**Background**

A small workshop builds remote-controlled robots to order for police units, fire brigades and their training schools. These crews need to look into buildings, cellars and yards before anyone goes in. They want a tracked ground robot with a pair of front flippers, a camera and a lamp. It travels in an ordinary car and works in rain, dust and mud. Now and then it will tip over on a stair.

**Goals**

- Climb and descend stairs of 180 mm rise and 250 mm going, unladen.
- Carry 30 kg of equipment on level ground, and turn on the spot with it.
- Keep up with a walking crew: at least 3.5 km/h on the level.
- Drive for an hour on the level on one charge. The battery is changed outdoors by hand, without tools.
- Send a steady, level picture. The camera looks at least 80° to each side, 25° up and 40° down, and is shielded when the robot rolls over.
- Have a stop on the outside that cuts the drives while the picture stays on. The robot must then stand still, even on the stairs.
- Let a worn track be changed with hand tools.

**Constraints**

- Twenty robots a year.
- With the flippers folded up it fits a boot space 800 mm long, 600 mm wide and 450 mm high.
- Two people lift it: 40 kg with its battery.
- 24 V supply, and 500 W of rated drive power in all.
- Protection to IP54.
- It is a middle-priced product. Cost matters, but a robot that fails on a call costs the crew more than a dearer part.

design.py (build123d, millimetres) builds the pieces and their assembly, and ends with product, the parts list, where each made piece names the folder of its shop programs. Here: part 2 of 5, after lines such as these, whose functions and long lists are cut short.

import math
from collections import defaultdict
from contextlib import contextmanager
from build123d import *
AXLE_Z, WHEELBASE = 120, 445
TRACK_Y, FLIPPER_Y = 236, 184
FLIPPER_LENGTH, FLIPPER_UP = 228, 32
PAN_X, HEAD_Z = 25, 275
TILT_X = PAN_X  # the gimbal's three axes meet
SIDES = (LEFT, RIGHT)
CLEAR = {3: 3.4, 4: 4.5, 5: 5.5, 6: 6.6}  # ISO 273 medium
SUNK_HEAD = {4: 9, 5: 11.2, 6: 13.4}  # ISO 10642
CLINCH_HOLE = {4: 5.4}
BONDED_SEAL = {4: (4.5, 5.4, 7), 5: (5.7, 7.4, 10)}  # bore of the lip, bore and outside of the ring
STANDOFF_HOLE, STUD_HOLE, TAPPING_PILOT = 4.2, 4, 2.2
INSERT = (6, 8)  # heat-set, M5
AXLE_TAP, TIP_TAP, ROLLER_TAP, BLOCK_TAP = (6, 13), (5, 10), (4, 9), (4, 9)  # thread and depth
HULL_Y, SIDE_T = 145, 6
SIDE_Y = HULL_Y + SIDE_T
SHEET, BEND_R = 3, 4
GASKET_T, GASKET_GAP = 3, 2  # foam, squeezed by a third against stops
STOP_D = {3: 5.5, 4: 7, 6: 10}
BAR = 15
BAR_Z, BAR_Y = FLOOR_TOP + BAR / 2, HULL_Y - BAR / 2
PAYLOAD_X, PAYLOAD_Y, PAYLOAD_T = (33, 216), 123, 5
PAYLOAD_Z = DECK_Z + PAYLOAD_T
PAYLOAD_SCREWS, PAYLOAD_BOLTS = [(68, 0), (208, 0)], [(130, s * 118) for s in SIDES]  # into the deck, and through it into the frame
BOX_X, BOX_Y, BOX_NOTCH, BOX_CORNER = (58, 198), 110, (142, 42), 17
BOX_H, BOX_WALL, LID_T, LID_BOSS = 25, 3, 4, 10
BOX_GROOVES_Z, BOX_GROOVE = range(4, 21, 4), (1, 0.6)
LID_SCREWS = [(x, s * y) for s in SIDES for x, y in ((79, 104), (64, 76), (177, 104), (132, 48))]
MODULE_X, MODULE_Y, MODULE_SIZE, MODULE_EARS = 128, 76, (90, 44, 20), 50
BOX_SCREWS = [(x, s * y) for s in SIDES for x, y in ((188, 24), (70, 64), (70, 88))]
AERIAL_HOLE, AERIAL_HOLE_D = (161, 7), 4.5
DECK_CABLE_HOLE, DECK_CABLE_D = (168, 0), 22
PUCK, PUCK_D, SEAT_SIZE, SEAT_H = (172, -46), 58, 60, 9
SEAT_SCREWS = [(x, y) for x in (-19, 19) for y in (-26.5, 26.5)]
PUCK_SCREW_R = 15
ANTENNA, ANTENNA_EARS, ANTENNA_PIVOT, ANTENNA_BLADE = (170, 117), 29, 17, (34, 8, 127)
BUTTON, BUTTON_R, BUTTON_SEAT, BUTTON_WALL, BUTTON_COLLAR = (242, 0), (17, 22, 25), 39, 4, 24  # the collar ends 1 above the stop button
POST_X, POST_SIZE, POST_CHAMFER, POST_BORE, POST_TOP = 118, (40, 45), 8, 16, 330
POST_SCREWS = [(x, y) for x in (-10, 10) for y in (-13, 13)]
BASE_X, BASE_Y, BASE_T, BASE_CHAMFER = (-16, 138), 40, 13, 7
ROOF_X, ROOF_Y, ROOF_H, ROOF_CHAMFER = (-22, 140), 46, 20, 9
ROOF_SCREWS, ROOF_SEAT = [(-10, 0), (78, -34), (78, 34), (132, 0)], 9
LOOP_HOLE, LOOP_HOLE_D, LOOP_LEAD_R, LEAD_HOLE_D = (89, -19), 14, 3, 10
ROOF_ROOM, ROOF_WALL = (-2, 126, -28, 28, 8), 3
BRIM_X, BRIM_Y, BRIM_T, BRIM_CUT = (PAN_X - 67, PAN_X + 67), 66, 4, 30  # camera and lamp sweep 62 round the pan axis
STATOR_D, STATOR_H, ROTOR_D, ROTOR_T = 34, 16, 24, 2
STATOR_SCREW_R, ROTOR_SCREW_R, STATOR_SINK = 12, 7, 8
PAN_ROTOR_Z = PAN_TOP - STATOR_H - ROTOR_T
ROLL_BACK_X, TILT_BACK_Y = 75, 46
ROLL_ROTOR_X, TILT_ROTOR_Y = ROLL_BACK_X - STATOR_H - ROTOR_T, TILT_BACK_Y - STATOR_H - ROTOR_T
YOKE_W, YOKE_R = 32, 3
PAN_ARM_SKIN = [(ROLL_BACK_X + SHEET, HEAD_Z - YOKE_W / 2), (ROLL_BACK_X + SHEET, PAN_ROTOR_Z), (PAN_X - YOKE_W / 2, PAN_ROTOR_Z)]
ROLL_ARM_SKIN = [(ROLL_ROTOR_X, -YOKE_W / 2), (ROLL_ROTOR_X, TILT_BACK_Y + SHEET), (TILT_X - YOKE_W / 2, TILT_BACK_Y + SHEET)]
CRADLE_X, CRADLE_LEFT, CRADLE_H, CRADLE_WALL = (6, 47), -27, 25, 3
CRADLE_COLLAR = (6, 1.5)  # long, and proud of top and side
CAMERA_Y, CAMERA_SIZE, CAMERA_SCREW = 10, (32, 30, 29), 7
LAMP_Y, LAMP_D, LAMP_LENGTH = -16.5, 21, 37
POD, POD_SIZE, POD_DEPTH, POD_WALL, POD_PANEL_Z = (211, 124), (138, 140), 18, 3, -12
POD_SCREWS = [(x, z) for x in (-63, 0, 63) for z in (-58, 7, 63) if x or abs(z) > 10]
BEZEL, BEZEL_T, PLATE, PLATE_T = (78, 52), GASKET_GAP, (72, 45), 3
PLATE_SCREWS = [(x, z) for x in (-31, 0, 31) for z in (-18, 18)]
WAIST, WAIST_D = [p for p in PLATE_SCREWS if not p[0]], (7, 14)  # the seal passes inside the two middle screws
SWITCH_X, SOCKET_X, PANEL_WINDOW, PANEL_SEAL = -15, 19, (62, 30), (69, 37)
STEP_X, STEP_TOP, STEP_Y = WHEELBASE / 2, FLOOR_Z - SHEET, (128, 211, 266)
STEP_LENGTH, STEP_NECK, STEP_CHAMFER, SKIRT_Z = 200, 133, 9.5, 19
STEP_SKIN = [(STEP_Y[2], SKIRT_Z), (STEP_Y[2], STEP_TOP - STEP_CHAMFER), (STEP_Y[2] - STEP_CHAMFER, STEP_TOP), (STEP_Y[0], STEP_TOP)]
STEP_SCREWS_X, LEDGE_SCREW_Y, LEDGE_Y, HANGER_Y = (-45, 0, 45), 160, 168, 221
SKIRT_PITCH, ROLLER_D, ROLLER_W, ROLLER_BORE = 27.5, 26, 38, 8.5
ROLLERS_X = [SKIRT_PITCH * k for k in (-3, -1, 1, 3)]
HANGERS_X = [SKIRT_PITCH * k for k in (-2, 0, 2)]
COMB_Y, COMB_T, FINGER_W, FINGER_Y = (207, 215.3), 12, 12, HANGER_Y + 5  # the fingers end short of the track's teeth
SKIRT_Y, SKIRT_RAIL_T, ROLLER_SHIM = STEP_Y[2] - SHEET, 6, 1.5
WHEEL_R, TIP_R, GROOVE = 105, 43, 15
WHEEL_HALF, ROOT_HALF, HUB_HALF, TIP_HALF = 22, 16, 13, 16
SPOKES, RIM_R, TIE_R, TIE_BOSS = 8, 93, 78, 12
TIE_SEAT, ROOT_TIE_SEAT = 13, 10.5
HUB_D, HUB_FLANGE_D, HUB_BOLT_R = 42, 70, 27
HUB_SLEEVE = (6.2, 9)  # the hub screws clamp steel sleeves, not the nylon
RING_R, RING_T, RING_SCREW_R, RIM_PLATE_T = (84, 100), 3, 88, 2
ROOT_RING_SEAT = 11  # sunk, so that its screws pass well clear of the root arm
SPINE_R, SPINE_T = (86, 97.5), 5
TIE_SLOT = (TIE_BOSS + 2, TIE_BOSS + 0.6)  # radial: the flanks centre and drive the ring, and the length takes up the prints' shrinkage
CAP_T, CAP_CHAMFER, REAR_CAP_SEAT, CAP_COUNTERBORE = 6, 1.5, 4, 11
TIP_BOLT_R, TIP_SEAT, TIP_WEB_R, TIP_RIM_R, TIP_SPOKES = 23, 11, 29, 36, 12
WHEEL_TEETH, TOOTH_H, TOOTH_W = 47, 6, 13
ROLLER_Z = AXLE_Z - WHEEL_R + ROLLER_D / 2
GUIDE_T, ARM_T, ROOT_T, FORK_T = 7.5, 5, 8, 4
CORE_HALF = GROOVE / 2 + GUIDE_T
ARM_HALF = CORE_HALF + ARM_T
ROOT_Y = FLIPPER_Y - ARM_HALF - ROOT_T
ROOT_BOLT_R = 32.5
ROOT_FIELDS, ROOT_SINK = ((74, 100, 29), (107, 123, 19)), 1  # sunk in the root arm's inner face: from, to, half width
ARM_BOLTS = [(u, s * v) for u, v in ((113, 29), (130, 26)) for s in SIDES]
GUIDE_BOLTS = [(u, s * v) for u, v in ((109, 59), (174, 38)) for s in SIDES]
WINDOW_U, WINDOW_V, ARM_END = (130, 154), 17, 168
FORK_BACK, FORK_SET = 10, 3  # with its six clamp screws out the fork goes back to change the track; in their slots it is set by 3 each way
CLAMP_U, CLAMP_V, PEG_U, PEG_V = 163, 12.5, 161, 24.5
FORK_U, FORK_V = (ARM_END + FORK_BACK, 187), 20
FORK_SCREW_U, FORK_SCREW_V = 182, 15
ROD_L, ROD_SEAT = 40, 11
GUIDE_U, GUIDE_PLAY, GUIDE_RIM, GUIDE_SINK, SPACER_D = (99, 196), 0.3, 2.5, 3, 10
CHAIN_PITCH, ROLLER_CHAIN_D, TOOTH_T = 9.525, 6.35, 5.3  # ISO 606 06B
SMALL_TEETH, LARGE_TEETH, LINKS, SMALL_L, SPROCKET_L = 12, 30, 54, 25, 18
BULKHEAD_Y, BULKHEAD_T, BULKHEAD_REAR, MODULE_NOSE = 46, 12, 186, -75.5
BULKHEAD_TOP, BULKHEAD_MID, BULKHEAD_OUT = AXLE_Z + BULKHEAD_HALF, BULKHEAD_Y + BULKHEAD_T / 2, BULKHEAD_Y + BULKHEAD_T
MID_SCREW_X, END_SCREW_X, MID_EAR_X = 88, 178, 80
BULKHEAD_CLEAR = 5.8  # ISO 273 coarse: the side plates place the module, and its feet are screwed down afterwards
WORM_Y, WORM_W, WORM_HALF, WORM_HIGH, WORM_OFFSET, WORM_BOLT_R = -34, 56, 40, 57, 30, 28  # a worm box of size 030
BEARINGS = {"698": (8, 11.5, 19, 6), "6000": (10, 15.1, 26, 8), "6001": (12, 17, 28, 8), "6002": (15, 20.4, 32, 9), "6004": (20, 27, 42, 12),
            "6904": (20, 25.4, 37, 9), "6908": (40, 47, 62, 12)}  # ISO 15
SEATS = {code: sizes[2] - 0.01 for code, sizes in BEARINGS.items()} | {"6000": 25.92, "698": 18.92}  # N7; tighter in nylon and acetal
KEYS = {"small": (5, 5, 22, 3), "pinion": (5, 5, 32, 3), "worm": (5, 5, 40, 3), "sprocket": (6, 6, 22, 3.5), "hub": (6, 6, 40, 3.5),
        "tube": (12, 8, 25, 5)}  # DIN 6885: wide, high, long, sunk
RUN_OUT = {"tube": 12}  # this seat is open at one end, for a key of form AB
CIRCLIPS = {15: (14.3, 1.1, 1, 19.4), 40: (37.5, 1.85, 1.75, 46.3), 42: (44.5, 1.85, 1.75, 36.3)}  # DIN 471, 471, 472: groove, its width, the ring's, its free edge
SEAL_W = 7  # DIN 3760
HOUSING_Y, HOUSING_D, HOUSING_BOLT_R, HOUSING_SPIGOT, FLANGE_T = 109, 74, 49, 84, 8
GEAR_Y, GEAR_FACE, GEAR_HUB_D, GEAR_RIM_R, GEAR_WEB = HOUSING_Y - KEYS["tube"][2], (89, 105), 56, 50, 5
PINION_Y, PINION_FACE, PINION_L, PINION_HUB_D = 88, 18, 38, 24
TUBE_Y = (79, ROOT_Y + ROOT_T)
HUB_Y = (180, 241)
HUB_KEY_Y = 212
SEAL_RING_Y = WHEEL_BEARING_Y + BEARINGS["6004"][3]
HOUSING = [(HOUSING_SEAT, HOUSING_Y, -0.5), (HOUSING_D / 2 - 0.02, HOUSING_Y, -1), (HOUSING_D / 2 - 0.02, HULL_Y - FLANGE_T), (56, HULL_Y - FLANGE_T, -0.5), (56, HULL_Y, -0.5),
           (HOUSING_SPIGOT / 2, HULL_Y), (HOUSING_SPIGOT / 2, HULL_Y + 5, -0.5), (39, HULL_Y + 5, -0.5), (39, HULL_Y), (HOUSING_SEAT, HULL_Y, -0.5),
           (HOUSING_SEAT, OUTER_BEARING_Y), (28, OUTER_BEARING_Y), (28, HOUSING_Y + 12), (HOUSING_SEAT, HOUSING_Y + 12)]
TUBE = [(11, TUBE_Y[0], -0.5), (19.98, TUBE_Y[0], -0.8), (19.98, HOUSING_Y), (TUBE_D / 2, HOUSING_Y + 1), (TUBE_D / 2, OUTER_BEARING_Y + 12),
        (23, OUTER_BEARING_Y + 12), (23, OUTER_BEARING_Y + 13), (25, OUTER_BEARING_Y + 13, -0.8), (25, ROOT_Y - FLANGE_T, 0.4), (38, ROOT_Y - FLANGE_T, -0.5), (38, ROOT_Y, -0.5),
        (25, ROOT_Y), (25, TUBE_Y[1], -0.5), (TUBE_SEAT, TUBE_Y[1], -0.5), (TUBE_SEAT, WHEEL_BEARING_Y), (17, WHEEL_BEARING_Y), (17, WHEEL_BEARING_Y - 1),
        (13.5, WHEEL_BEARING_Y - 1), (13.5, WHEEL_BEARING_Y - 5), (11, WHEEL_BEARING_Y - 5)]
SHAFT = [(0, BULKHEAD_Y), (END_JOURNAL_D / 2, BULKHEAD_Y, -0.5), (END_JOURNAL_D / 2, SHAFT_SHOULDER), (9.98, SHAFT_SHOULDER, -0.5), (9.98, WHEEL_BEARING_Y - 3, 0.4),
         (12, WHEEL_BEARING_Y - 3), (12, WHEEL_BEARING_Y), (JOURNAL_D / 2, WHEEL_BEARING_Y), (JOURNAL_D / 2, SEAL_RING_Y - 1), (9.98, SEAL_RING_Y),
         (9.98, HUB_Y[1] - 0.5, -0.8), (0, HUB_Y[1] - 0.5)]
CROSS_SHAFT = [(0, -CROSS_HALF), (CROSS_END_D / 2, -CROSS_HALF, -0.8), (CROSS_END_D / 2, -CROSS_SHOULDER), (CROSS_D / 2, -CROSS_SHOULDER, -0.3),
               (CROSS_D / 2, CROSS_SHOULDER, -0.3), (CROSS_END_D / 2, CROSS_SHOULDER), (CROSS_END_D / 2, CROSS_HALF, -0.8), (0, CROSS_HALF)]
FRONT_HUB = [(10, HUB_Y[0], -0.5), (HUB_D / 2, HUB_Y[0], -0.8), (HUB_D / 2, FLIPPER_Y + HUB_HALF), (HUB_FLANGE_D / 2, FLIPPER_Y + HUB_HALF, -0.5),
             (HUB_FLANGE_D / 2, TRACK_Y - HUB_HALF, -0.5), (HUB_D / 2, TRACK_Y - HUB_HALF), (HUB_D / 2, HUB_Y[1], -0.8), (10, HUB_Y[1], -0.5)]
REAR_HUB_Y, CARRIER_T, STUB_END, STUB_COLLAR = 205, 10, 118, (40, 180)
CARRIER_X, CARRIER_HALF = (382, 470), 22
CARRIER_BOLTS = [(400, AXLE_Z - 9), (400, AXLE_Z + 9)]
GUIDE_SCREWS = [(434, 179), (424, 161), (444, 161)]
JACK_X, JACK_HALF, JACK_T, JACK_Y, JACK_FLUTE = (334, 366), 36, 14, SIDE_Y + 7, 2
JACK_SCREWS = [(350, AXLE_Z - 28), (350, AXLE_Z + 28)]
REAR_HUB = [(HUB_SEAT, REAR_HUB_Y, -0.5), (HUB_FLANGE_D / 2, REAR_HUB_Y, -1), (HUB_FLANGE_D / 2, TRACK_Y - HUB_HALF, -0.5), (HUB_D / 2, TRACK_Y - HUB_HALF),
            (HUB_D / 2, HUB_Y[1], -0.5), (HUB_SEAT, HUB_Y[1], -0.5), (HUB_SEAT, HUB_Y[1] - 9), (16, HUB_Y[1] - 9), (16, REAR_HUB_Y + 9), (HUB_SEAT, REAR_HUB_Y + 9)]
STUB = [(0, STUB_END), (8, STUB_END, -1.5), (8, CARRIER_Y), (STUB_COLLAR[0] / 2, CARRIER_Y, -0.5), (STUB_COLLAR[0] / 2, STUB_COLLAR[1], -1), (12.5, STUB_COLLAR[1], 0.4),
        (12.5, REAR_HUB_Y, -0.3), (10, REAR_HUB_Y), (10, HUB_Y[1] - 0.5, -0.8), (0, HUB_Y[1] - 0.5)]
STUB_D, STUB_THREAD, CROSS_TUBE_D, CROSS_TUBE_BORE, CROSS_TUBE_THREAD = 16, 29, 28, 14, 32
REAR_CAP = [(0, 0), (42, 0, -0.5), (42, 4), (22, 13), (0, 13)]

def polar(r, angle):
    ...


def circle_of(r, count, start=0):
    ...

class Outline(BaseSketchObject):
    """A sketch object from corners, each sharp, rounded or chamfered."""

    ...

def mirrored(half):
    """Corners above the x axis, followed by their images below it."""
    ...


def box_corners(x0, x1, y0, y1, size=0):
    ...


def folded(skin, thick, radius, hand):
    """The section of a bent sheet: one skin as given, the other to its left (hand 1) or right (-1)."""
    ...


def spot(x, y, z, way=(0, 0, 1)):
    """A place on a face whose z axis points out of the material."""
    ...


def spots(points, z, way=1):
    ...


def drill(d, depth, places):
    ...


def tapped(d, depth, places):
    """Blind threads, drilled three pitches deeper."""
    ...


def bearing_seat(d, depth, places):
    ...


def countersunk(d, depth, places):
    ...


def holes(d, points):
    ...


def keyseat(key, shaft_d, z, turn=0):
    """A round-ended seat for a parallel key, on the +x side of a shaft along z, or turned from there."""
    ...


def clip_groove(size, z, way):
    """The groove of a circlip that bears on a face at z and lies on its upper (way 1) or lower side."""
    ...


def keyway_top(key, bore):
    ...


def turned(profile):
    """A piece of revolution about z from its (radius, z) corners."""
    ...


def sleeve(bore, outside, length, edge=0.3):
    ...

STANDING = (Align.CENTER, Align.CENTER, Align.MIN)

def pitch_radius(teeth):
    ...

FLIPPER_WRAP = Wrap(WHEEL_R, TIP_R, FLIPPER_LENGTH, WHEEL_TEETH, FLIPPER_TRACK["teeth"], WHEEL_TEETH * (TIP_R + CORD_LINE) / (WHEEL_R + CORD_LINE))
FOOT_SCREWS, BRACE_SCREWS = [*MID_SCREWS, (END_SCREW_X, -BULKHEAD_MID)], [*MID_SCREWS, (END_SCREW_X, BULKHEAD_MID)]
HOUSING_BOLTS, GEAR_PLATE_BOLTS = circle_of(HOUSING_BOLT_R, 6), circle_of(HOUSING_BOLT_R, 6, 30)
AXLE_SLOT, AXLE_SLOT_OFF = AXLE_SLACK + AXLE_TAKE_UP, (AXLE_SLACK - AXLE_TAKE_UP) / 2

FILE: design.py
def make_brace():
    half = BULKHEAD_OUT + 1
    with BuildPart() as brace:
        with BuildSketch():
            Outline(box_corners(MID_EAR_X, BULKHEAD_REAR, -half, half, 5))
            holes(BULKHEAD_CLEAR, BRACE_SCREWS)
            with Locations(((MID_SCREW_X + END_SCREW_X) / 2, 0)), GridLocations(36, 20, 2, 6):  # cable ties hold the harness clear of the chains
                SlotOverall(9, 4, mode=Mode.SUBTRACT)
        extrude(amount=SHEET)
    return brace.part


def make_bearing_housing():
    with BuildPart() as housing:
        with BuildSketch(Plane.XZ):
            Outline(HOUSING)
        revolve(axis=Axis.Z)
        drill(5, FLANGE_T, spots(HOUSING_BOLTS + GEAR_PLATE_BOLTS, HULL_Y))
    return housing.part


TUBE_KEY_Y = (GEAR_Y + HOUSING_Y) / 2
SHAFT_KEY_Y = TUBE_Y[0] - 0.5 - KEYS["sprocket"][2] / 2
CROSS_KEY_Y = PINION_Y + PINION_L / 2
WORM_KEY_Y = WORM_Y + WORM_W / 2
WORM_CLIPS = ((WORM_Y, -1), (WORM_Y + WORM_W, 1))


def make_flipper_tube():
    with BuildPart() as tube:
        with BuildSketch(Plane.XZ):
            Outline(TUBE)
        revolve(axis=Axis.Z)
        clip_groove(40, GEAR_Y, -1)
        clip_groove(42, SEAL_RING_Y, 1)
        drill(5, FLANGE_T, spots(circle_of(ROOT_BOLT_R, 6), ROOT_Y))
        for turn in (0, 180):
            keyseat("tube", 40, TUBE_KEY_Y, turn)
    return tube.part


def make_track_shaft():
    with BuildPart() as shaft:
        with BuildSketch(Plane.XZ):
            Outline(SHAFT)
        revolve(axis=Axis.Z)
        tapped(*AXLE_TAP, [spot(0, 0, SHAFT[-1][1])])
        keyseat("sprocket", 20, SHAFT_KEY_Y)
        keyseat("hub", 20, HUB_KEY_Y)
    return shaft.part


def make_cross_shaft():
    with BuildPart() as shaft:
        with BuildSketch(Plane.XZ):
            Outline(CROSS_SHAFT)
        revolve(axis=Axis.Z)
        for z, way in WORM_CLIPS:
            clip_groove(15, z, way)
        keyseat("worm", 15, WORM_KEY_Y)
        for s in SIDES:
            keyseat("pinion", 15, s * CROSS_KEY_Y)
    return shaft.part


def make_front_hub():
    with BuildPart() as hub:
        with BuildSketch(Plane.XZ):
            Outline(FRONT_HUB)
        revolve(axis=Axis.Z)
        with BuildSketch(Plane.XY.offset(HUB_Y[0])):
            Rectangle(keyway_top("hub", 20), KEYS["hub"][0], align=(Align.MIN, Align.CENTER))
        extrude(amount=HUB_Y[1] - HUB_Y[0], mode=Mode.SUBTRACT)
        tapped(6, 18, spots(circle_of(HUB_BOLT_R, 4), TRACK_Y - HUB_HALF))
        tapped(6, 18, spots(circle_of(HUB_BOLT_R, 4, 45), FLIPPER_Y + HUB_HALF, -1))
        drill(10, TRACK_Y - FLIPPER_Y - 2 * HUB_HALF, spots(circle_of(HUB_BOLT_R + 1, 8, 22.5), TRACK_Y - HUB_HALF))  # to save weight
    return hub.part


def make_end_washer():
    with BuildPart() as washer:
        with BuildSketch():
            Circle(12.5)
            holes(CLEAR[6], [(0, 0)])
        extrude(amount=SHEET)
    return washer.part


# ================================================================ wheels
TIES = circle_of(TIE_R, SPOKES, 180 / SPOKES)
RING_SCREWS = circle_of(RING_SCREW_R, SPOKES)


def wheel_half(half, seat, rib, ring_seat):
    """Half a wheel, from its middle plane outward: two of them straddle the track's teeth."""
    back = Plane.XY.offset(GROOVE / 2)
    with BuildPart() as disc:
        with BuildSketch(back):  # spokes and the ring round the hub
            Circle(56)
            with PolarLocations(74, SPOKES, 180 / SPOKES):
                Rectangle(44, 15)
            with Locations(*TIES):
                Circle(9)
        extrude(amount=rib - GROOVE / 2)
        with BuildSketch(Plane.XY.offset(seat)):  # each spoke is two ribs
            with PolarLocations(75, SPOKES, 180 / SPOKES):
                Rectangle(38, 9)
            with Locations(*TIES):
                Circle(6.5)
        extrude(amount=half, mode=Mode.SUBTRACT)
        with BuildSketch(Plane.XY.offset(HUB_HALF)):
            Circle(51)
        extrude(amount=half, mode=Mode.SUBTRACT)
        with BuildSketch(back):  # rim
            Circle(WHEEL_R)
            Circle(RIM_R, mode=Mode.SUBTRACT)
        extrude(amount=half - GROOVE / 2)
        if ring_seat < half:
            with BuildSketch(Plane.XY.offset(ring_seat)):  # the ring lies sunk
                Circle(RING_R[1] + 0.4)
                Circle(RING_R[0] - 0.4, mode=Mode.SUBTRACT)
            extrude(amount=half, mode=Mode.SUBTRACT)
        with BuildSketch(Plane.XY.offset(ring_seat)):  # lugs for the ring, as long as its inserts at least
            with Locations(*RING_SCREWS):
                Circle(7)
        extrude(amount=-max(INSERT[1], ring_seat - GROOVE / 2))
        with BuildSketch():  # bosses that meet the other half
            Circle(HUB_FLANGE_D / 2)
            with Locations(*TIES):
                Circle(TIE_BOSS / 2)
        extrude(amount=GROOVE / 2)
        with BuildSketch():
            Circle(HUB_D / 2 + 0.25)
            with Locations(*circle_of(HUB_BOLT_R, 4), *circle_of(HUB_BOLT_R, 3)[1:]):
                Circle(HUB_SLEEVE[1] / 2 + 0.1)
            with Locations(*TIES):
                Circle(CLEAR[5] / 2)
            with Locations(*RING_SCREWS):
                Circle(INSERT[0] / 2)
        extrude(amount=half, mode=Mode.SUBTRACT)
    return disc.part


def make_wheel_disc():
    return wheel_half(WHEEL_HALF, TIE_SEAT, WHEEL_HALF - 3, WHEEL_HALF)


def make_root_disc():
    return wheel_half(ROOT_HALF, ROOT_TIE_SEAT, ROOT_HALF - 1, ROOT_RING_SEAT)


def make_drive_ring():  # wide teeth on a thin spine: each gap is open inward on both sides of it, and the track pushes dirt through
    with BuildPart() as ring:
        with BuildSketch():
            Circle(WHEEL_R - 1)
            Circle(SPINE_R[1] - 2, mode=Mode.SUBTRACT)
            with PolarLocations(WHEEL_R, WHEEL_TEETH):
                Outline(mirrored([(-TOOTH_H - 5, 2.7), (-TOOTH_H, 2.7), (0, 4.6)]), mode=Mode.SUBTRACT)
        extrude(amount=GROOVE / 2, both=True)
        with BuildSketch() as spine:
            Circle(SPINE_R[1])
            Circle(SPINE_R[0], mode=Mode.SUBTRACT)
            with Locations(*TIES):
                Circle(TIE_BOSS - 1)
            fillet([v for v in spine.vertices() if abs(math.hypot(v.X, v.Y) - SPINE_R[0]) < 0.01], 3)
            with PolarLocations(TIE_R, SPOKES, 180 / SPOKES):
                SlotOverall(*TIE_SLOT, mode=Mode.SUBTRACT)
        extrude(amount=SPINE_T / 2, both=True)
    return ring.part


def make_rim_ring():
    with BuildPart() as ring:
        with BuildSketch():
            Circle(RING_R[1])
            Circle(RING_R[0], mode=Mode.SUBTRACT)
            with Locations(*RING_SCREWS):
                Circle(7)
            holes(CLEAR[5], RING_SCREWS)
            with PolarLocations(0, 2, -180 / SPOKES):
                holes(8, [(RING_SCREW_R + 2, s * 13) for s in SIDES])
        extrude(amount=RING_T)
    return ring.part


def make_rim_plate():
    with BuildPart() as plate:
        with BuildSketch():
            Circle(RING_R[1])
            Outline(box_corners(73, 110, -42, 42, 6), mode=Mode.INTERSECT)
            holes(CLEAR[5], [polar(RING_SCREW_R, s * 180 / SPOKES) for s in SIDES])
            holes(8, [(RING_SCREW_R + 2, s * 13) for s in SIDES])
            holes(4, [(RING_SCREW_R - 6, 0)])
        extrude(amount=RIM_PLATE_T)
    return plate.part


def make_front_cap():
    with BuildPart() as cap:
        with BuildSketch():
            Circle(40)
            for x, y in circle_of(35, 4):  # four flattened flanks
                with Locations((x, y)):
                    Circle(72, mode=Mode.INTERSECT)
        extrude(amount=CAP_T)
        chamfer(cap.edges().group_by(Axis.Z)[-1], CAP_CHAMFER)
        drill(7, CAP_T, [spot(0, 0, CAP_T)])
        countersunk(6, CAP_T, spots(circle_of(HUB_BOLT_R, 4), CAP_T))
    return cap.part


def make_rear_cap():
    with BuildPart() as cap:
        with BuildSketch(Plane.XZ):
            Outline(REAR_CAP)
        revolve(axis=Axis.Z)
        with Locations(*spots(circle_of(HUB_BOLT_R, 3), REAR_CAP[-1][1])):
            CounterBoreHole(CLEAR[6] / 2, CAP_COUNTERBORE / 2, REAR_CAP[-1][1] - REAR_CAP_SEAT)
    return cap.part


def make_tip_disc():
    with BuildPart() as disc:
        with BuildSketch(Plane.XY.offset(GROOVE / 2)):
            Circle(TIP_R)
            Circle(TIP_RIM_R, mode=Mode.SUBTRACT)
            with PolarLocations((TIP_WEB_R + TIP_RIM_R) / 2, TIP_SPOKES, 180 / TIP_SPOKES):  # close spokes, as deep as the rim: it takes the first knock
                Rectangle(TIP_RIM_R - TIP_WEB_R + 2, 7)
        extrude(amount=TIP_HALF - GROOVE / 2)
        Cylinder(TIP_WEB_R, TIP_SEAT, align=STANDING)
        bearing_seat(SEATS["6000"], BEARINGS["6000"][3], [spot(0, 0, 0, (0, 0, -1))])
        drill(21, TIP_SEAT, [spot(0, 0, TIP_SEAT)])
        drill(CLEAR[4], TIP_SEAT, spots(circle_of(TIP_BOLT_R, 6), TIP_SEAT))
    return disc.part


# ================================================================ rear axle
def make_rear_hub():
    with BuildPart() as hub:
        with BuildSketch(Plane.XZ):
            Outline(REAR_HUB)
        revolve(axis=Axis.Z)
        drill(6, TRACK_Y - HUB_HALF - REAR_HUB_Y, spots(circle_of(HUB_BOLT_R, 3), TRACK_Y - HUB_HALF))
    return hub.part


BEARING_SPACER = sleeve(20.2, 25, HUB_Y[1] - REAR_HUB_Y - 2 * BEARINGS["6904"][3])
STUB_FLATS = 36


def make_bearing_spacer():
    return turned(BEARING_SPACER)


def make_stub_axle():
    with BuildPart() as stub:
        with BuildSketch(Plane.XZ):
            Outline(STUB)
        revolve(axis=Axis.Z)
        tapped(*AXLE_TAP, [spot(0, 0, STUB[-1][1])])
        with BuildSketch(Plane.XY.offset(STUB_COLLAR[1])):  # spanner flats
            with GridLocations(STUB_FLATS + 10, 0, 2, 1):
                Rectangle(10, STUB_COLLAR[0])
        extrude(amount=-10, mode=Mode.SUBTRACT)
    return stub.part


CROSS_TUBE = [(CROSS_TUBE_BORE / 2, -HULL_Y), (CROSS_TUBE_D / 2, -HULL_Y, -0.5), (CROSS_TUBE_D / 2, HULL_Y, -0.5), (CROSS_TUBE_BORE / 2, HULL_Y)]


def make_cross_tube():
    with BuildPart() as tube:
        with BuildSketch(Plane.XZ):
            Outline(CROSS_TUBE)
        revolve(axis=Axis.Z)
        drill(STUB_D, CROSS_TUBE_THREAD, [spot(0, 0, s * HULL_Y, (0, 0, s)) for s in SIDES])
    return tube.part


def make_axle_carrier():
    with BuildPart() as carrier:
        with BuildSketch():
            Outline(box_corners(*CARRIER_X, AXLE_Z - CARRIER_HALF, AXLE_Z + CARRIER_HALF, 4))
            holes(16.3, [(WHEELBASE, AXLE_Z)])
            with Locations(*[(x + AXLE_SLOT_OFF, z) for x, z in CARRIER_BOLTS]):
                SlotCenterToCenter(AXLE_SLOT, 7.2, mode=Mode.SUBTRACT)
        extrude(amount=CARRIER_T)
    return carrier.part


def make_carrier_guide():
    low = AXLE_Z + CARRIER_HALF + 0.3
    with BuildPart() as guide:
        with BuildSketch():
            Outline([(412, low, 2), (456, low, 2), (456, 166, 6), (442, 188, 6), (426, 188, 6), (412, 166, 6)])
            holes(CLEAR[5], GUIDE_SCREWS)
        extrude(amount=SIDE_T)
    return guide.part


JACK_MID = sum(JACK_X) / 2


def make_jack_block():
    long = JACK_X[1] - JACK_X[0]
    with BuildPart() as block:
        with BuildSketch():
            RectangleRounded(long, 2 * JACK_HALF, 3)
            holes(CLEAR[5], [(x - JACK_MID, z - AXLE_Z) for x, z in JACK_SCREWS])
        extrude(amount=JACK_T)
        with BuildSketch(Plane.XY.offset(JACK_T)):  # flutes between three ribs
            with GridLocations(14, 0, 2, 1):
                SlotOverall(42, 7, rotation=90)
        extrude(amount=-JACK_FLUTE, mode=Mode.SUBTRACT)
        drill(CLEAR[6], long - 14, [spot(-long / 2, 0, JACK_Y - SIDE_Y, (-1, 0, 0))])
        drill(6, 14, [spot(long / 2, 0, JACK_Y - SIDE_Y, (1, 0, 0))])
    return block.part


# ================================================================ flippers
CLAMP_SCREWS = [(CLAMP_U, CLAMP_V * k) for k in (-1, 0, 1)]
PEGS = [(PEG_U, s * PEG_V) for s in SIDES]
FORK_SCREWS = [(FORK_SCREW_U, s * FORK_SCREW_V) for s in SIDES]


def track_line(u, under):
    """Half the flipper's height at u, so far under the track's inner face."""
    lean = math.radians(FLIPPER_WRAP.leave)
    return (WHEEL_R - under - u * math.cos(lean)) / math.sin(lean)


def guide_sketch(under, nose):
    """The notch guides the fork block; the nose clears the tip wheel when the fork is right back."""
    notch, end = FORK_V + 0.2, WINDOW_U[1] - FORK_BACK - 4
    Outline(mirrored([(108, 22, 20), (GUIDE_U[0], 48, 20), (GUIDE_U[0], track_line(GUIDE_U[0], under), 4), (nose, track_line(nose, under), 3), (nose, 41, 2), (175, notch, 4),
                      (end, notch, 8), (end - 4, WINDOW_V, 4), (WINDOW_U[0], WINDOW_V, 3.5)]))
    for s in SIDES:
        with Locations((141, s * 42)):
            SlotOverall(42, 12, rotation=-s * 14, mode=Mode.SUBTRACT)
    holes(SPACER_D + 0.2, ARM_BOLTS)
    holes(CLEAR[6], GUIDE_BOLTS)


def guide_field(side):
    """The corners of one sunk field, a rim's width inside the plate's edge."""
    rear, front, edge = GUIDE_U[0] + GUIDE_RIM, GUIDE_U[1] - GUIDE_RIM, GUIDE_PLAY + GUIDE_RIM
    corners = [(rear, 46, 3.5), (rear, track_line(rear, edge), 3.5), (front, track_line(front, edge), 3.5), (front, 42, 3.5), (181, 30.5, 3.5), (160, 30.5, 20)]
    return [(u, side * v, r) for u, v, r in corners]


def make_guide_plate():
    with BuildPart() as plate:
        with BuildSketch():
            guide_sketch(GUIDE_PLAY, GUIDE_U[1])
            holes(4.2, PEGS)
        extrude(amount=GUIDE_T)
        with BuildSketch(Plane.XY.offset(GUIDE_T)):  # sunk fields behind a rim
            for side in SIDES:
                Outline(guide_field(side))
        extrude(amount=-GUIDE_SINK, mode=Mode.SUBTRACT)
    return plate.part


def make_guide_core():
    with BuildPart() as core:
        with BuildSketch():
            guide_sketch(TOOTH_H + 1, 190)
            with Locations((WINDOW_U[0], 0)):  # room for the tension rod
                SlotOverall(34, 8, mode=Mode.SUBTRACT)
        extrude(amount=GROOVE / 2, both=True)
    return core.part


def make_arm_plate():
    with BuildPart() as plate:
        with BuildSketch():
            Outline(mirrored([(109, 14, 20), (105, 38, 6), (138, 31.5, 40), (ARM_END, 29, 2)]))
            Outline(box_corners(*WINDOW_U, -WINDOW_V, WINDOW_V, 2.5), mode=Mode.SUBTRACT)
            holes(CLEAR[5], ARM_BOLTS)
            holes(4, PEGS)
            with Locations(*[(ARM_END, v) for _, v in CLAMP_SCREWS]):
                SlotCenterToCenter(2 * (ARM_END - CLAMP_U + FORK_SET), CLEAR[4], mode=Mode.SUBTRACT)
        extrude(amount=ARM_T)
    return plate.part


def make_root_arm():
    with BuildPart() as arm:
        with BuildSketch():
            Circle(42)
            Outline(mirrored([(0, 42), (112, 38, 30), (137, 32, 5), (137, 19.5, 2), (WINDOW_U[0] - 3, 19.5, 3)]))
            holes(50.3, [(0, 0)])
            holes(CLEAR[5], ARM_BOLTS)
            with Locations((89, 0)):
                SlotOverall(16, 8, mode=Mode.SUBTRACT)
        extrude(amount=ROOT_T)
        with BuildSketch():
            for start, end, half in ROOT_FIELDS:
                Outline(box_corners(start, end, -half, half, 4))
        extrude(amount=ROOT_SINK, mode=Mode.SUBTRACT)
        countersunk(5, ROOT_T, spots(circle_of(ROOT_BOLT_R, 6), ROOT_T))
    return arm.part


def make_fork_block():
    """Its tail slides between the arm plates, in the guide plates' notch; its head carries the fork plates."""
    with BuildPart() as block:
        with BuildSketch():
            Outline(box_corners(WINDOW_U[1], FORK_U[1], -FORK_V, FORK_V, -0.5))
            holes(2 * TIP_R + 3, [(FLIPPER_LENGTH, 0)])
        extrude(amount=ARM_HALF, both=True)
        for s in SIDES:
            with BuildSketch(Plane.XY.offset(s * ARM_HALF)):
                Outline(box_corners(WINDOW_U[1], FORK_U[0], -FORK_V, FORK_V))
            extrude(amount=-s * ARM_T, mode=Mode.SUBTRACT)
            tapped(*BLOCK_TAP, spots(CLAMP_SCREWS, s * CORE_HALF, s) + spots(FORK_SCREWS, s * ARM_HALF, s))
        tapped(6, ROD_SEAT + 1, [spot(WINDOW_U[1], 0, 0, (-1, 0, 0))])
    return block.part


def make_fork_plate():
    with BuildPart() as plate:
        with BuildSketch():
            Outline(mirrored([(FORK_U[0] - 3, FORK_V + 1, 2), (208, FORK_V - 1, 40), (FLIPPER_LENGTH + 15, 13, 14)]))
            with Locations(*[(201.5, s * 8.5) for s in SIDES]):
                RectangleRounded(19, 8, 2.5, mode=Mode.SUBTRACT)
            holes(CLEAR[5], [(FLIPPER_LENGTH, 0)])
        extrude(amount=FORK_T)
        countersunk(4, FORK_T, spots(FORK_SCREWS, FORK_T))
    return plate.part


TIP_AXLE = [(0, -ARM_HALF), (5, -ARM_HALF, -0.5), (5, ARM_HALF, -0.5), (0, ARM_HALF)]
TIP_SPACER = sleeve(10.2, 14, ARM_HALF - BEARINGS["6000"][3])


def make_tip_axle():
    with BuildPart() as axle:
        with BuildSketch(Plane.XZ):
            Outline(TIP_AXLE)
        revolve(axis=Axis.Z)
        tapped(*TIP_TAP, [spot(0, 0, s * ARM_HALF, (0, 0, s)) for s in SIDES])
    return axle.part


def make_tip_spacer():
    return turned(TIP_SPACER)


# ================================================================ steps and pods
def make_step():
    inner, wide, outer = STEP_Y
    with BuildPart() as step:
        with BuildSketch(Plane.YZ):
            Outline(folded(STEP_SKIN, SHEET, BEND_R, 1))
        extrude(amount=STEP_LENGTH / 2, both=True)
        with BuildSketch():
            half = [(STEP_NECK / 2, inner, 4), (STEP_NECK / 2, wide, 6), (STEP_LENGTH / 2, wide, 6), (STEP_LENGTH / 2, outer)]
            Outline([*half, *[(-c[0], *c[1:]) for c in reversed(half)]])
        extrude(amount=STEP_TOP, mode=Mode.INTERSECT)
        drill(CLEAR[5], SHEET, spots([(x, BAR_Y) for x in STEP_SCREWS_X], STEP_TOP))
        drill(CLEAR[4], SHEET, spots([(x, LEDGE_SCREW_Y) for x in STEP_SCREWS_X], STEP_TOP))
        drill(CLEAR[4], SHEET, spots([(x, HANGER_Y) for x in HANGERS_X], STEP_TOP))
        drill(CLEAR[4], SHEET, [spot(x, outer, ROLLER_Z, (0, 1, 0)) for x in ROLLERS_X + HANGERS_X])
    return step.part


def make_step_packer():
    with BuildPart() as packer:
        with BuildSketch():
            Outline(box_corners(-STEP_NECK / 2 + 6, STEP_NECK / 2 - 6, STEP_Y[0], LEDGE_Y, 4))
            holes(CLEAR[5], [(x, BAR_Y) for x in STEP_SCREWS_X])
            holes(CLEAR[4], [(x, LEDGE_SCREW_Y) for x in STEP_SCREWS_X])
        extrude(amount=SHEET)
    return packer.part


def make_step_bracket():  # carries the rollers' load under the step into the corner bar
    root, tip, half = HULL_Y - BAR, FINGER_Y + 1, FINGER_W / 2
    screw, finger = STEP_SCREWS_X[-1], HANGERS_X[-1]
    right = [(finger + half, root, 3), (finger + half, tip, 3), (finger - half, tip, 3), (finger - half, LEDGE_Y + 20, 20), (screw - half, LEDGE_Y, 10),
             (screw - half, HULL_Y + 2, 5), (half + 2, HULL_Y + 2, 5), (half, tip, 3)]
    with BuildPart() as bracket:
        with BuildSketch():
            Outline([*right, *[(-x, y, r) for x, y, r in reversed(right)]])
            holes(CLEAR[5], [(x, BAR_Y) for x in STEP_SCREWS_X])
            holes(4, [(x, LEDGE_SCREW_Y) for x in STEP_SCREWS_X])
            holes(CLEAR[4], [(x, HANGER_Y) for x in HANGERS_X])
        extrude(amount=STEP_TOP - SHEET - ROLLER_Z - COMB_T / 2)
    return bracket.part


def make_roller_frame():
    back, inside = COMB_Y
    with BuildPart() as comb:
        with BuildSketch():
            Outline(box_corners(ROLLERS_X[0] - 9, ROLLERS_X[-1] + 9, back, inside))
            for x in HANGERS_X:
                Outline(box_corners(x - FINGER_W / 2, x + FINGER_W / 2, back, FINGER_Y, 4))
            holes(4, [(x, HANGER_Y) for x in HANGERS_X])
        extrude(amount=COMB_T / 2, both=True)
        drill(CLEAR[4], inside - back, [spot(x, back, 0, (0, -1, 0)) for x in ROLLERS_X])
    return comb.part

def make_skirt_rail():  # stiffens the skirt, which carries the rollers' outer ends
    with BuildPart() as rail:
        with BuildSketch():
            RectangleRounded(2 * ROLLERS_X[-1] + 18, 10, 4)
            holes(CLEAR[4], [(x, 0) for x in ROLLERS_X])
            holes(4, [(x, 0) for x in HANGERS_X])
        extrude(amount=SKIRT_RAIL_T)
    return rail.part


ROLLER_NECK, ROLLER_SEAT, ROLLER_STOP = ROLLER_D / 2 - TOOTH_H - 0.8, SEATS["698"] / 2, ROLLER_W / 2 - BEARINGS["698"][3]
ROLLER_HALF = [(ROLLER_NECK, GROOVE / 2), (ROLLER_D / 2, GROOVE / 2), (ROLLER_D / 2, ROLLER_W / 2, -0.5), (ROLLER_SEAT, ROLLER_W / 2, -0.3), (ROLLER_SEAT, ROLLER_STOP),
               (7.5, ROLLER_STOP), (7.5, ROLLER_STOP - 1), (ROLLER_BORE / 2, ROLLER_STOP - 1)]
ROLLER = mirrored(ROLLER_HALF)
ROLLER_AXLE = [(0, COMB_Y[1]), (3.99, COMB_Y[1], -0.4), (3.99, TRACK_Y + ROLLER_W / 2), (5.5, TRACK_Y + ROLLER_W / 2), (5.5, SKIRT_Y - SKIRT_RAIL_T, -0.3), (0, SKIRT_Y - SKIRT_RAIL_T)]


def make_roller():
    return turned(ROLLER)


def make_roller_axle():
    with BuildPart() as axle:
        with BuildSketch(Plane.XZ):
            Outline(ROLLER_AXLE)
        revolve(axis=Axis.Z)
        tapped(*ROLLER_TAP, [spot(0, 0, COMB_Y[1], (0, 0, -1)), spot(0, 0, ROLLER_AXLE[-1][1])])
    return axle.part


def make_side_pod():
    long, high = POD_SIZE
    panel = [(x, POD_PANEL_Z + z) for x, z in PLATE_SCREWS]
    with BuildPart() as pod:
        with BuildSketch():
            RectangleRounded(long, high, 6)
        extrude(amount=POD_DEPTH)
        chamfer(pod.edges().group_by(Axis.Z)[-1], 1.5)
        with BuildSketch():
            RectangleRounded(long - 2 * POD_WALL, high - 2 * POD_WALL, 3)
            holes(11, POD_SCREWS)
        extrude(amount=POD_DEPTH - POD_WALL, mode=Mode.SUBTRACT)
        with BuildSketch(Plane.XY.offset(POD_DEPTH)):
            with Locations(*panel):
                Circle(3.5)
        extrude(amount=-12)
        with BuildSketch():  # stops for the gasket
            with Locations(*POD_SCREWS):
                Circle(STOP_D[4] / 2)
        extrude(amount=-GASKET_GAP)
        with BuildSketch(Plane.YZ):  # rain visor over the panel
            Outline([(33, POD_DEPTH), (33, POD_DEPTH + 11), (36, POD_DEPTH + 11), (44, POD_DEPTH)])
        extrude(amount=50, both=True)
        with BuildSketch():
            with Locations((0, POD_PANEL_Z)):
                SlotOverall(*PANEL_WINDOW)
                holes(WAIST_D[1], WAIST)
        extrude(amount=POD_DEPTH, mode=Mode.SUBTRACT)
        drill(CLEAR[4], POD_DEPTH + GASKET_GAP, spots(POD_SCREWS, POD_DEPTH))
        drill(TAPPING_PILOT, 10, spots(panel, POD_DEPTH))
    return pod.part


def make_pod_gasket():
    with BuildPart() as gasket:
        with BuildSketch():
            RectangleRounded(*POD_SIZE, 6)
            RectangleRounded(POD_SIZE[0] - 24, POD_SIZE[1] - 36, 6, mode=Mode.SUBTRACT)
            holes(STOP_D[4], POD_SCREWS)
        extrude(amount=GASKET_T)
    return gasket.part


def make_panel_gasket():  # lies in the bezel, which is its stop
    with BuildPart() as gasket:
        with BuildSketch():
            SlotOverall(*PANEL_SEAL)
            SlotOverall(*PANEL_WINDOW, mode=Mode.SUBTRACT)
            with Locations(*WAIST):
                Circle(WAIST_D[1] / 2)
            SlotOverall(*PANEL_SEAL, mode=Mode.INTERSECT)
            holes(WAIST_D[0], WAIST)
        extrude(amount=GASKET_T)
    return gasket.part


def make_bezel():
    with BuildPart() as bezel:
        with BuildSketch():
            RectangleRounded(*BEZEL, 5)
            SlotOverall(*PANEL_SEAL, mode=Mode.SUBTRACT)
            with Locations(*WAIST):
                Circle(WAIST_D[0] / 2)
            holes(CLEAR[3], PLATE_SCREWS)
        extrude(amount=BEZEL_T)
    return bezel.part


def make_switch_plate():
    with BuildPart() as plate:
        with BuildSketch():
            RectangleRounded(*PLATE, 2)
            holes(22.3, [(SWITCH_X, 0)])  # IEC 60947-5-1 mounting hole
            holes(16.2, [(SOCKET_X, 0)])  # panel socket with an M16 thread
            holes(CLEAR[3], PLATE_SCREWS)
        extrude(amount=PLATE_T)
    return plate.part


# ================================================================ deck fittings
MODULE_SCREWS = [(MODULE_X + a * MODULE_EARS, s * MODULE_Y) for s in SIDES for a in SIDES]
ANTENNA_SCREWS = [(ANTENNA[0] + a * ANTENNA_EARS, s * ANTENNA[1]) for s in SIDES for a in SIDES]
SEAT_HOLES = [(PUCK[0] + x, PUCK[1] + y) for x, y in SEAT_SCREWS]
BUTTON_SCREWS = circle_of(21, 3)
BUTTON_HOLES = [(BUTTON[0] + x, BUTTON[1] + y) for x, y in BUTTON_SCREWS]


def make_payload_plate():
    front, rear = PAYLOAD_X
    with BuildPart() as plate:
        with BuildSketch():
            Outline(box_corners(front, rear, -PAYLOAD_Y, PAYLOAD_Y, 9))
            for y in range(-110, 111, 20):  # grooves
                end = 90 if abs(y) < BOX_NOTCH[1] else BOX_X[0] + (12 if abs(y) > 100 else 0)
                with Locations(((front + 7 + end) / 2, y)):
                    SlotOverall(end - front - 7, 4, mode=Mode.SUBTRACT)
            with Locations(*[(86, s * ANTENNA[1]) for s in SIDES]):
                SlotOverall(72, 4, mode=Mode.SUBTRACT)
            holes(CLEAR[4], PAYLOAD_SCREWS + PAYLOAD_BOLTS)
            holes(4, MODULE_SCREWS + BOX_SCREWS + ANTENNA_SCREWS)
            holes(CLEAR[5], [(POST_X + x, y) for x, y in POST_SCREWS])
            holes(POST_BORE, [(POST_X, 0)])
            holes(DECK_CABLE_D, [DECK_CABLE_HOLE])
        extrude(amount=PAYLOAD_T)
    return plate.part


def box_outline(inset):
    """The deck housing wraps round the back of the post."""
    front, rear, half, corner = BOX_X[0] + inset, BOX_X[1] - inset, BOX_Y - inset, BOX_CORNER - 0.6 * inset
    notch_x, notch_y, r = BOX_NOTCH[0] + inset, BOX_NOTCH[1] + inset, 12 - inset
    return mirrored([(rear, half - corner, r), (rear - corner, half, r), (front + corner, half, r), (front, half - corner, r),
                     (front, notch_y + corner, r), (front + corner, notch_y, r), (notch_x, notch_y, 4 + inset)])


def make_deck_housing():
    with BuildPart() as box:
        with BuildSketch():
            Outline(box_outline(0))
        extrude(amount=BOX_H)
        with BuildSketch(*[Plane.XY.offset(z) for z in BOX_GROOVES_Z]):  # fine grooves run round it
            Outline(box_outline(-1))
            Outline(box_outline(BOX_GROOVE[1]), mode=Mode.SUBTRACT)
        extrude(amount=BOX_GROOVE[0], mode=Mode.SUBTRACT)
        with BuildSketch(Plane.XY.offset(BOX_WALL)):
            Outline(box_outline(BOX_WALL))
            holes(LID_BOSS, LID_SCREWS)
        extrude(amount=BOX_H, mode=Mode.SUBTRACT)
        with BuildSketch():  # computer and radio stand on the payload plate, which takes their heat
            with Locations(*[(MODULE_X, s * MODULE_Y) for s in SIDES]):
                RectangleRounded(MODULE_SIZE[0] + 1, MODULE_SIZE[1] + 1, 3)
                SlotCenterToCenter(2 * MODULE_EARS, 11)
        extrude(amount=BOX_WALL, mode=Mode.SUBTRACT)
        drill(TAPPING_PILOT, 14, spots(LID_SCREWS, BOX_H))
        drill(CLEAR[4], BOX_WALL, spots(BOX_SCREWS, BOX_WALL))
        drill(DECK_CABLE_D, BOX_WALL, spots([DECK_CABLE_HOLE], BOX_WALL))
        drill(AERIAL_HOLE_D, BOX_WALL, [spot(AERIAL_HOLE[0], s * BOX_Y, AERIAL_HOLE[1], (0, s, 0)) for s in SIDES])
    return box.part


def make_lid_gasket():
    with BuildPart() as gasket:
        with BuildSketch():
            Outline(box_outline(0))
            Outline(box_outline(BOX_WALL), mode=Mode.SUBTRACT)
            with Locations(*LID_SCREWS):
                Circle(LID_BOSS / 2)
            holes(STOP_D[3], LID_SCREWS)
        extrude(amount=GASKET_T)
    return gasket.part


def make_housing_lid():
    with BuildPart() as lid:
        with BuildSketch():
            Outline(box_outline(0))
        extrude(amount=LID_T)
        chamfer(lid.edges().group_by(Axis.Z)[-1], 2)
        with BuildSketch():  # stops for the gasket
            with Locations(*LID_SCREWS):
                Circle(STOP_D[3] / 2)
        extrude(amount=-GASKET_GAP)
        with Locations(*spots(LID_SCREWS, LID_T)):
            CounterBoreHole(CLEAR[3] / 2, 3, 2)
        with BuildSketch():  # a lip that stiffens it
            Outline(box_outline(BOX_WALL + 1))
            Outline(box_outline(BOX_WALL + 3), mode=Mode.SUBTRACT)
            holes(LID_BOSS + 2, LID_SCREWS)
            with Locations(*SEAT_HOLES):
                Circle(3.5)
            Outline(box_outline(BOX_WALL + 1), mode=Mode.INTERSECT)
        extrude(amount=-5)
        drill(TAPPING_PILOT, 7.8, spots(SEAT_HOLES, LID_T))
        drill(8, LID_T, spots([PUCK], LID_T))
    return lid.part


def make_antenna_seat():
    with BuildPart() as seat:
        with BuildSketch():
            Outline(box_corners(-SEAT_SIZE / 2, SEAT_SIZE / 2, -SEAT_SIZE / 2 - 1, SEAT_SIZE / 2 + 1, -5))
        extrude(amount=SEAT_H)
        chamfer(seat.edges().group_by(Axis.Z)[-1], 1.5)
        with Locations(*spots(SEAT_SCREWS, SEAT_H)):
            CounterBoreHole(CLEAR[3] / 2, 3.1, 3)
        drill(2 * PUCK_SCREW_R + 10, SEAT_H - 3, [spot(0, 0, 0, (0, 0, -1))])
        drill(CLEAR[3], 3, spots([(s * PUCK_SCREW_R, 0) for s in SIDES], SEAT_H))
        drill(8, 3, [spot(0, 0, SEAT_H)])
    return seat.part


def make_stop_housing():  # a stair edge that lies across its collar doesn't reach the button
    bore, cup, outside = BUTTON_R
    top, under = BUTTON_SEAT + BUTTON_COLLAR, BUTTON_SEAT - BUTTON_WALL
    with BuildPart() as housing:
        with BuildSketch(Plane.XZ):
            Outline([(bore, 0), (outside, 0, -0.5), (outside, top, -0.5), (cup, top, -0.5), (cup, BUTTON_SEAT), (11.15, BUTTON_SEAT), (11.15, under), (bore, under)])
        revolve(axis=Axis.Z)
        tapped(4, 9, spots(BUTTON_SCREWS, 0, -1))
        drill(6, 5, [spot(s * outside, 0, BUTTON_SEAT + 2, (s, 0, 0)) for s in SIDES])  # rain drains here
    return housing.part


def make_post():
    long, wide = POST_SIZE
    high = POST_TOP - PAYLOAD_Z
    with BuildPart() as post:
        with BuildSketch():
            Outline(box_corners(-long / 2, long / 2, -wide / 2, wide / 2, -POST_CHAMFER))
            holes(POST_BORE, [(0, 0)])
        extrude(amount=high)
        tapped(5, 12, spots(POST_SCREWS, high) + spots(POST_SCREWS, 0, -1))
    return post.part


def cut_corners(x, half, cut):
    return box_corners(*x, -half, half, -cut)


def make_roof_base():
    with BuildPart() as base:
        with BuildSketch():
            Outline(cut_corners(BASE_X, BASE_Y, 12))
        extrude(amount=BASE_T)
        chamfer(base.edges().group_by(Axis.Z)[0], BASE_CHAMFER)
        drill(STATOR_D + 0.4, STATOR_SINK, [spot(PAN_X, 0, 0, (0, 0, -1))])
        drill(CLEAR[3], BASE_T, spots([(PAN_X + s * STATOR_SCREW_R, 0) for s in SIDES], BASE_T))
        with Locations(*spots([(POST_X + x, y) for x, y in POST_SCREWS], BASE_T)):
            CounterBoreHole(CLEAR[5] / 2, 5, 5.5)
        drill(POST_BORE, BASE_T, [spot(POST_X, 0, BASE_T)])
        drill(LOOP_HOLE_D, BASE_T, [spot(*LOOP_HOLE, BASE_T)])
        drill(LEAD_HOLE_D, BASE_T, [spot(PAN_X, 0, BASE_T)])
        tapped(4, 6, spots(ROOF_SCREWS, BASE_T))
    return base.part


def make_roof_gasket():
    with BuildPart() as gasket:
        with BuildSketch():
            Outline(cut_corners(BASE_X, BASE_Y, 12))
            Outline(box_corners(*ROOF_ROOM), mode=Mode.SUBTRACT)
            holes(STOP_D[4], ROOF_SCREWS)
        extrude(amount=GASKET_T)
    return gasket.part


def make_roof():
    with BuildPart() as roof:
        with BuildSketch():
            Outline(cut_corners(ROOF_X, ROOF_Y, 7))
        extrude(amount=ROOF_H)
        chamfer(roof.edges().group_by(Axis.Z)[-1], ROOF_CHAMFER)
        with BuildSketch():  # a brim over the turned head
            Outline(cut_corners(BRIM_X, BRIM_Y, BRIM_CUT))
        extrude(amount=BRIM_T)
        with BuildSketch():  # room for the head's cables
            Outline(box_corners(*ROOF_ROOM))
        extrude(amount=ROOF_H - ROOF_WALL, mode=Mode.SUBTRACT)
        with Locations(*spots(ROOF_SCREWS, ROOF_H)):
            CounterBoreHole(CLEAR[4] / 2, 4, ROOF_H - ROOF_SEAT)
    return roof.part


# ================================================================ head
def make_pan_arm():
    with BuildPart() as arm:
        with BuildSketch(Plane.XZ):
            Outline(folded(PAN_ARM_SKIN, SHEET, YOKE_R, 1))
        extrude(amount=YOKE_W / 2, both=True)
        fillet(arm.edges().filter_by(Axis.Z).group_by(Axis.X)[0], 12)
        fillet(arm.edges().filter_by(Axis.X).group_by(Axis.Z)[0], 12)
        drill(CLEAR[3], SHEET, spots([(PAN_X, s * ROTOR_SCREW_R) for s in SIDES], PAN_ROTOR_Z))
        drill(CLEAR[3], SHEET, [spot(ROLL_BACK_X + SHEET, 0, HEAD_Z + s * STATOR_SCREW_R, (1, 0, 0)) for s in SIDES])
    return arm.part


def make_roll_arm():
    with BuildPart() as arm:
        with BuildSketch():
            Outline(folded(ROLL_ARM_SKIN, SHEET, YOKE_R, 1))
        extrude(amount=YOKE_W / 2, both=True)
        fillet(arm.edges().filter_by(Axis.Y).group_by(Axis.X)[0], 12)
        fillet(arm.edges().filter_by(Axis.X).group_by(Axis.Y)[0], 12)
        drill(CLEAR[3], SHEET, [spot(ROLL_ROTOR_X, s * ROTOR_SCREW_R, 0, (1, 0, 0)) for s in SIDES])
        drill(CLEAR[3], SHEET, [spot(TILT_X + s * STATOR_SCREW_R, TILT_BACK_Y + SHEET, 0, (0, 1, 0)) for s in SIDES])
    return arm.part


def make_cradle():
    (front, rear), half, wall = CRADLE_X, CRADLE_H / 2, CRADLE_WALL
    with BuildPart() as cradle:
        with BuildSketch(Plane.YZ.offset(front)):
            Outline(box_corners(CRADLE_LEFT, TILT_ROTOR_Y, -half, half, 3))
        extrude(amount=rear - front)
        with BuildSketch(Plane.YZ.offset(front)):
            Outline(box_corners(CRADLE_LEFT - CRADLE_COLLAR[1], TILT_ROTOR_Y - 2, -half, half + CRADLE_COLLAR[1], -2.5))
        extrude(amount=CRADLE_COLLAR[0])
        with BuildSketch(Plane.YZ.offset(front + wall)):  # open to the rear and below
            Outline(box_corners(CRADLE_LEFT + wall, TILT_ROTOR_Y - wall, -CRADLE_H, half - wall, 1))
        extrude(amount=rear - front, mode=Mode.SUBTRACT)
        with BuildSketch(Plane.XZ.offset(-CRADLE_LEFT)):  # sunk field round the vents
            with Locations((TILT_X + ROTOR_SCREW_R / 2, 0)):
                RectangleRounded(31, 12, 2)
        extrude(amount=-1, mode=Mode.SUBTRACT)
        with BuildSketch(Plane.XY.offset(half)):
            with Locations((TILT_X + 2, 0)), GridLocations(0, 18, 1, 2):
                SlotOverall(24, 7)
        extrude(amount=-wall, mode=Mode.SUBTRACT)
        drill(4.5, wall, [spot(TILT_X + k * ROTOR_SCREW_R, CRADLE_LEFT, 0, (0, -1, 0)) for k in range(-1, 3)])  # vents; two let the key through
        drill(CLEAR[3], wall, [spot(TILT_X + s * ROTOR_SCREW_R, TILT_ROTOR_Y, 0, (0, 1, 0)) for s in SIDES])
        drill(CLEAR[3], wall, [spot(front, y, 0, (-1, 0, 0)) for y in (LAMP_Y, CAMERA_Y - CAMERA_SCREW, CAMERA_Y + CAMERA_SCREW)])
        drill(4.5, wall, [spot(front, y, -6, (-1, 0, 0)) for y in (LAMP_Y, CAMERA_Y)])  # leads
    return cradle.part


# ================================================================ bought parts
def socket_screw(d, length, head, key, depth, top):
    """Shank to -z under the (radius, z) corners of its head, with a hexagon socket."""
    with BuildPart() as screw:
        with BuildSketch(Plane.XZ):
            Outline([(0, -length), (d / 2, -length, -0.12 * d), *head, (0, top)])
        revolve(axis=Axis.Z)
        with BuildSketch(Plane.XY.offset(top)):
            RegularPolygon(key / 2, 6, major_radius=False)
        extrude(amount=-depth, mode=Mode.SUBTRACT)
    return screw.part


HEX_KEY = {3: 2, 4: 2.5, 5: 3, 6: 4}
NUT = {4: (7, 3.2, 5), 5: (8, 4.7, 6.2), 6: (10, 5.2, 7)}


def make_button_screw(d, length):
    r, high = {3: 2.85, 4: 3.8, 5: 4.75, 6: 5.25}[d], 0.55 * d
    return socket_screw(d, length, [(d / 2, 0), (r, 0), (r, 0.15 * high), (0.8 * r, 0.66 * high), (0.46 * r, high)], HEX_KEY[d], 0.6 * high, high)


def make_sunk_screw(d, length):
    r = SUNK_HEAD[d] / 2
    return socket_screw(d, length, [(d / 2, d / 2 - r), (r, 0)], HEX_KEY[d], 0.38 * d, 0)


def make_cap_screw(d, length):
    r = {4: 3.5, 5: 4.25}[d]
    return socket_screw(d, length, [(d / 2, 0), (r, 0), (r, d, -0.1 * d)], d - 1, 0.55 * d, d)


def make_set_screw(d, length):
    return socket_screw(d, length, [(d / 2, 0)], d / 2, 0.4 * d, 0)


def make_tapping_screw():
    with BuildPart() as screw:
        with BuildSketch(Plane.XZ):
            Outline([(0, -13), (0.3, -13), (1.45, -10.7), (1.45, 0), (2.75, 0), (2.75, 1.4), (1.8, 2.4), (0, 2.4)])
        revolve(axis=Axis.Z)
        with BuildSketch(Plane.XY.offset(2.4)):
            Rectangle(2.8, 0.7)
            Rectangle(0.7, 2.8)
        extrude(amount=-1.3, mode=Mode.SUBTRACT)
    return screw.part


def make_nut(d, flats, high, collar=0):
    with BuildPart() as nut:
        with BuildSketch():
            RegularPolygon(flats / 2, 6, major_radius=False)
        extrude(amount=high)
        if collar:
            Cylinder(0.47 * flats, collar, align=STANDING)
        Hole(d / 2)
    return nut.part


def make_clinch_nut(d, outside, high):
    shank = CLINCH_HOLE[d] / 2
    return turned([(d / 2, -0.9), (shank, -0.9), (shank, 0), (outside / 2, 0), (outside / 2, high), (d / 2, high)])


def make_ring(bore, outside, length, edge=0):
    return turned(sleeve(bore, outside, length, edge))


def make_sealing_lip(d):
    bore, ring, _ = BONDED_SEAL[d]
    return turned(box_corners(bore / 2, ring / 2, -0.125, 1.125))  # squeezed to the ring's 1


def make_rod(d, long):
    return turned([(0, -long), (d / 2, -long, -0.6), (d / 2, 0, -0.6), (0, 0)])


def make_cable_bush(hole, length):
    bore, outside = hole / 2 - 1, 1.04 * hole / 2  # squeezed in its hole
    return turned([(bore, -length), (outside, -length, -0.6), (outside, 0), (outside + 1.2, 0), (outside + 1.2, 1), (bore, 1, 0.8)])


LOOP_LEADS = circle_of(LOOP_LEAD_R, 3)


def make_lead_grommet():
    """Grips and seals each of the head's three leads."""
    outside = 1.06 * LOOP_HOLE_D / 2
    with BuildPart() as grommet:
        with BuildSketch(Plane.XZ):
            Outline([(0, -6), (outside, -6, -0.6), (outside, 0), (outside + 1, 0), (outside + 1, 1), (0, 1)])
        revolve(axis=Axis.Z)
        drill(3, 7, spots(LOOP_LEADS, 1))
    return grommet.part


def make_circlip(size):
    groove, _, thick, edge = CIRCLIPS[size]
    with BuildPart() as clip:
        with BuildSketch():
            Circle(max(groove, edge) / 2)
            Circle(min(groove, edge) / 2, mode=Mode.SUBTRACT)
            Rectangle(size, size / 7, align=(Align.MIN, Align.CENTER), rotation=90, mode=Mode.SUBTRACT)
        extrude(amount=thick)
    return clip.part


def make_thumb_nut():
    with BuildPart() as nut:
        with BuildSketch():
            Circle(12)
            holes(1.2, circle_of(12, 30))
            holes(6, [(0, 0)])
        extrude(amount=5)
    return nut.part


def make_inner_ring(code):
    bore, split, _, wide = BEARINGS[code]
    return make_ring(bore, split, wide)


def make_outer_ring(code):
    _, split, outside, wide = BEARINGS[code]
    return turned([(split / 2 + 0.05, 0), (outside / 2, 0, -0.3), (outside / 2, wide, -0.3), (split / 2 + 0.05, wide)])


def make_lip_seal(shaft, bore):
    lip, heel, case = shaft / 2 - 0.3, shaft / 2 + 1, bore / 2 + 0.15  # as sold: tight on the shaft and in the bore
    return turned([(heel, 0.5), (case - 1.5, 0.5), (case - 1.5, 0), (case, 0, -0.4), (case, SEAL_W), (heel, SEAL_W), (lip, 3.5), (lip, 2.5)])


def make_key(key):
    """Lies as in its seat in a shaft along z, with the seat's floor at x = 0."""
    wide, high, long, _ = KEYS[key]
    with BuildPart() as part:
        with BuildSketch(Plane.YZ):
            low = 0 if key in RUN_OUT else wide / 2
            Outline([(-wide / 2, -long / 2, low), (wide / 2, -long / 2, low), (wide / 2, long / 2, wide / 2), (-wide / 2, long / 2, wide / 2)])
        extrude(amount=high)
    return part.part


SET_SCREW_Z = 11


def make_sprocket(teeth, bore, key, hub, length):
    """Teeth at z = 0, hub above; a tooth gap and the keyway point along +x, the set screw along -x."""
    r, seat = pitch_radius(teeth), ROLLER_CHAIN_D / 2 + 0.1
    with BuildPart() as wheel:
        with BuildSketch():
            Circle(r + 2.6)
            with PolarLocations(r, teeth):
                Circle(seat, mode=Mode.SUBTRACT)
                Outline(mirrored([(-1.1, seat - 0.2), (3, seat + 1.3)]), mode=Mode.SUBTRACT)
            if teeth == LARGE_TEETH:
                holes(16, circle_of(28, 8))
        extrude(amount=TOOTH_T)
        Cylinder(hub / 2, length - 0.5, align=STANDING)
        Cylinder(min(hub / 2, bore / 2 + 3), length, align=STANDING)
        with BuildSketch():
            Circle(bore / 2)
            Rectangle(keyway_top(key, bore), KEYS[key][0], align=(Align.MIN, Align.CENTER))
        extrude(amount=length, mode=Mode.SUBTRACT)
        drill(4, hub / 2, [spot(-hub / 2, 0, min(SET_SCREW_Z, length - 4), (-1, 0, 0))])
    return wheel.part


SPROCKETS = {"Small sprocket": (SMALL_TEETH, 15, "small", 25, SMALL_L), "Track sprocket": (LARGE_TEETH, 20, "sprocket", 34, SPROCKET_L)}
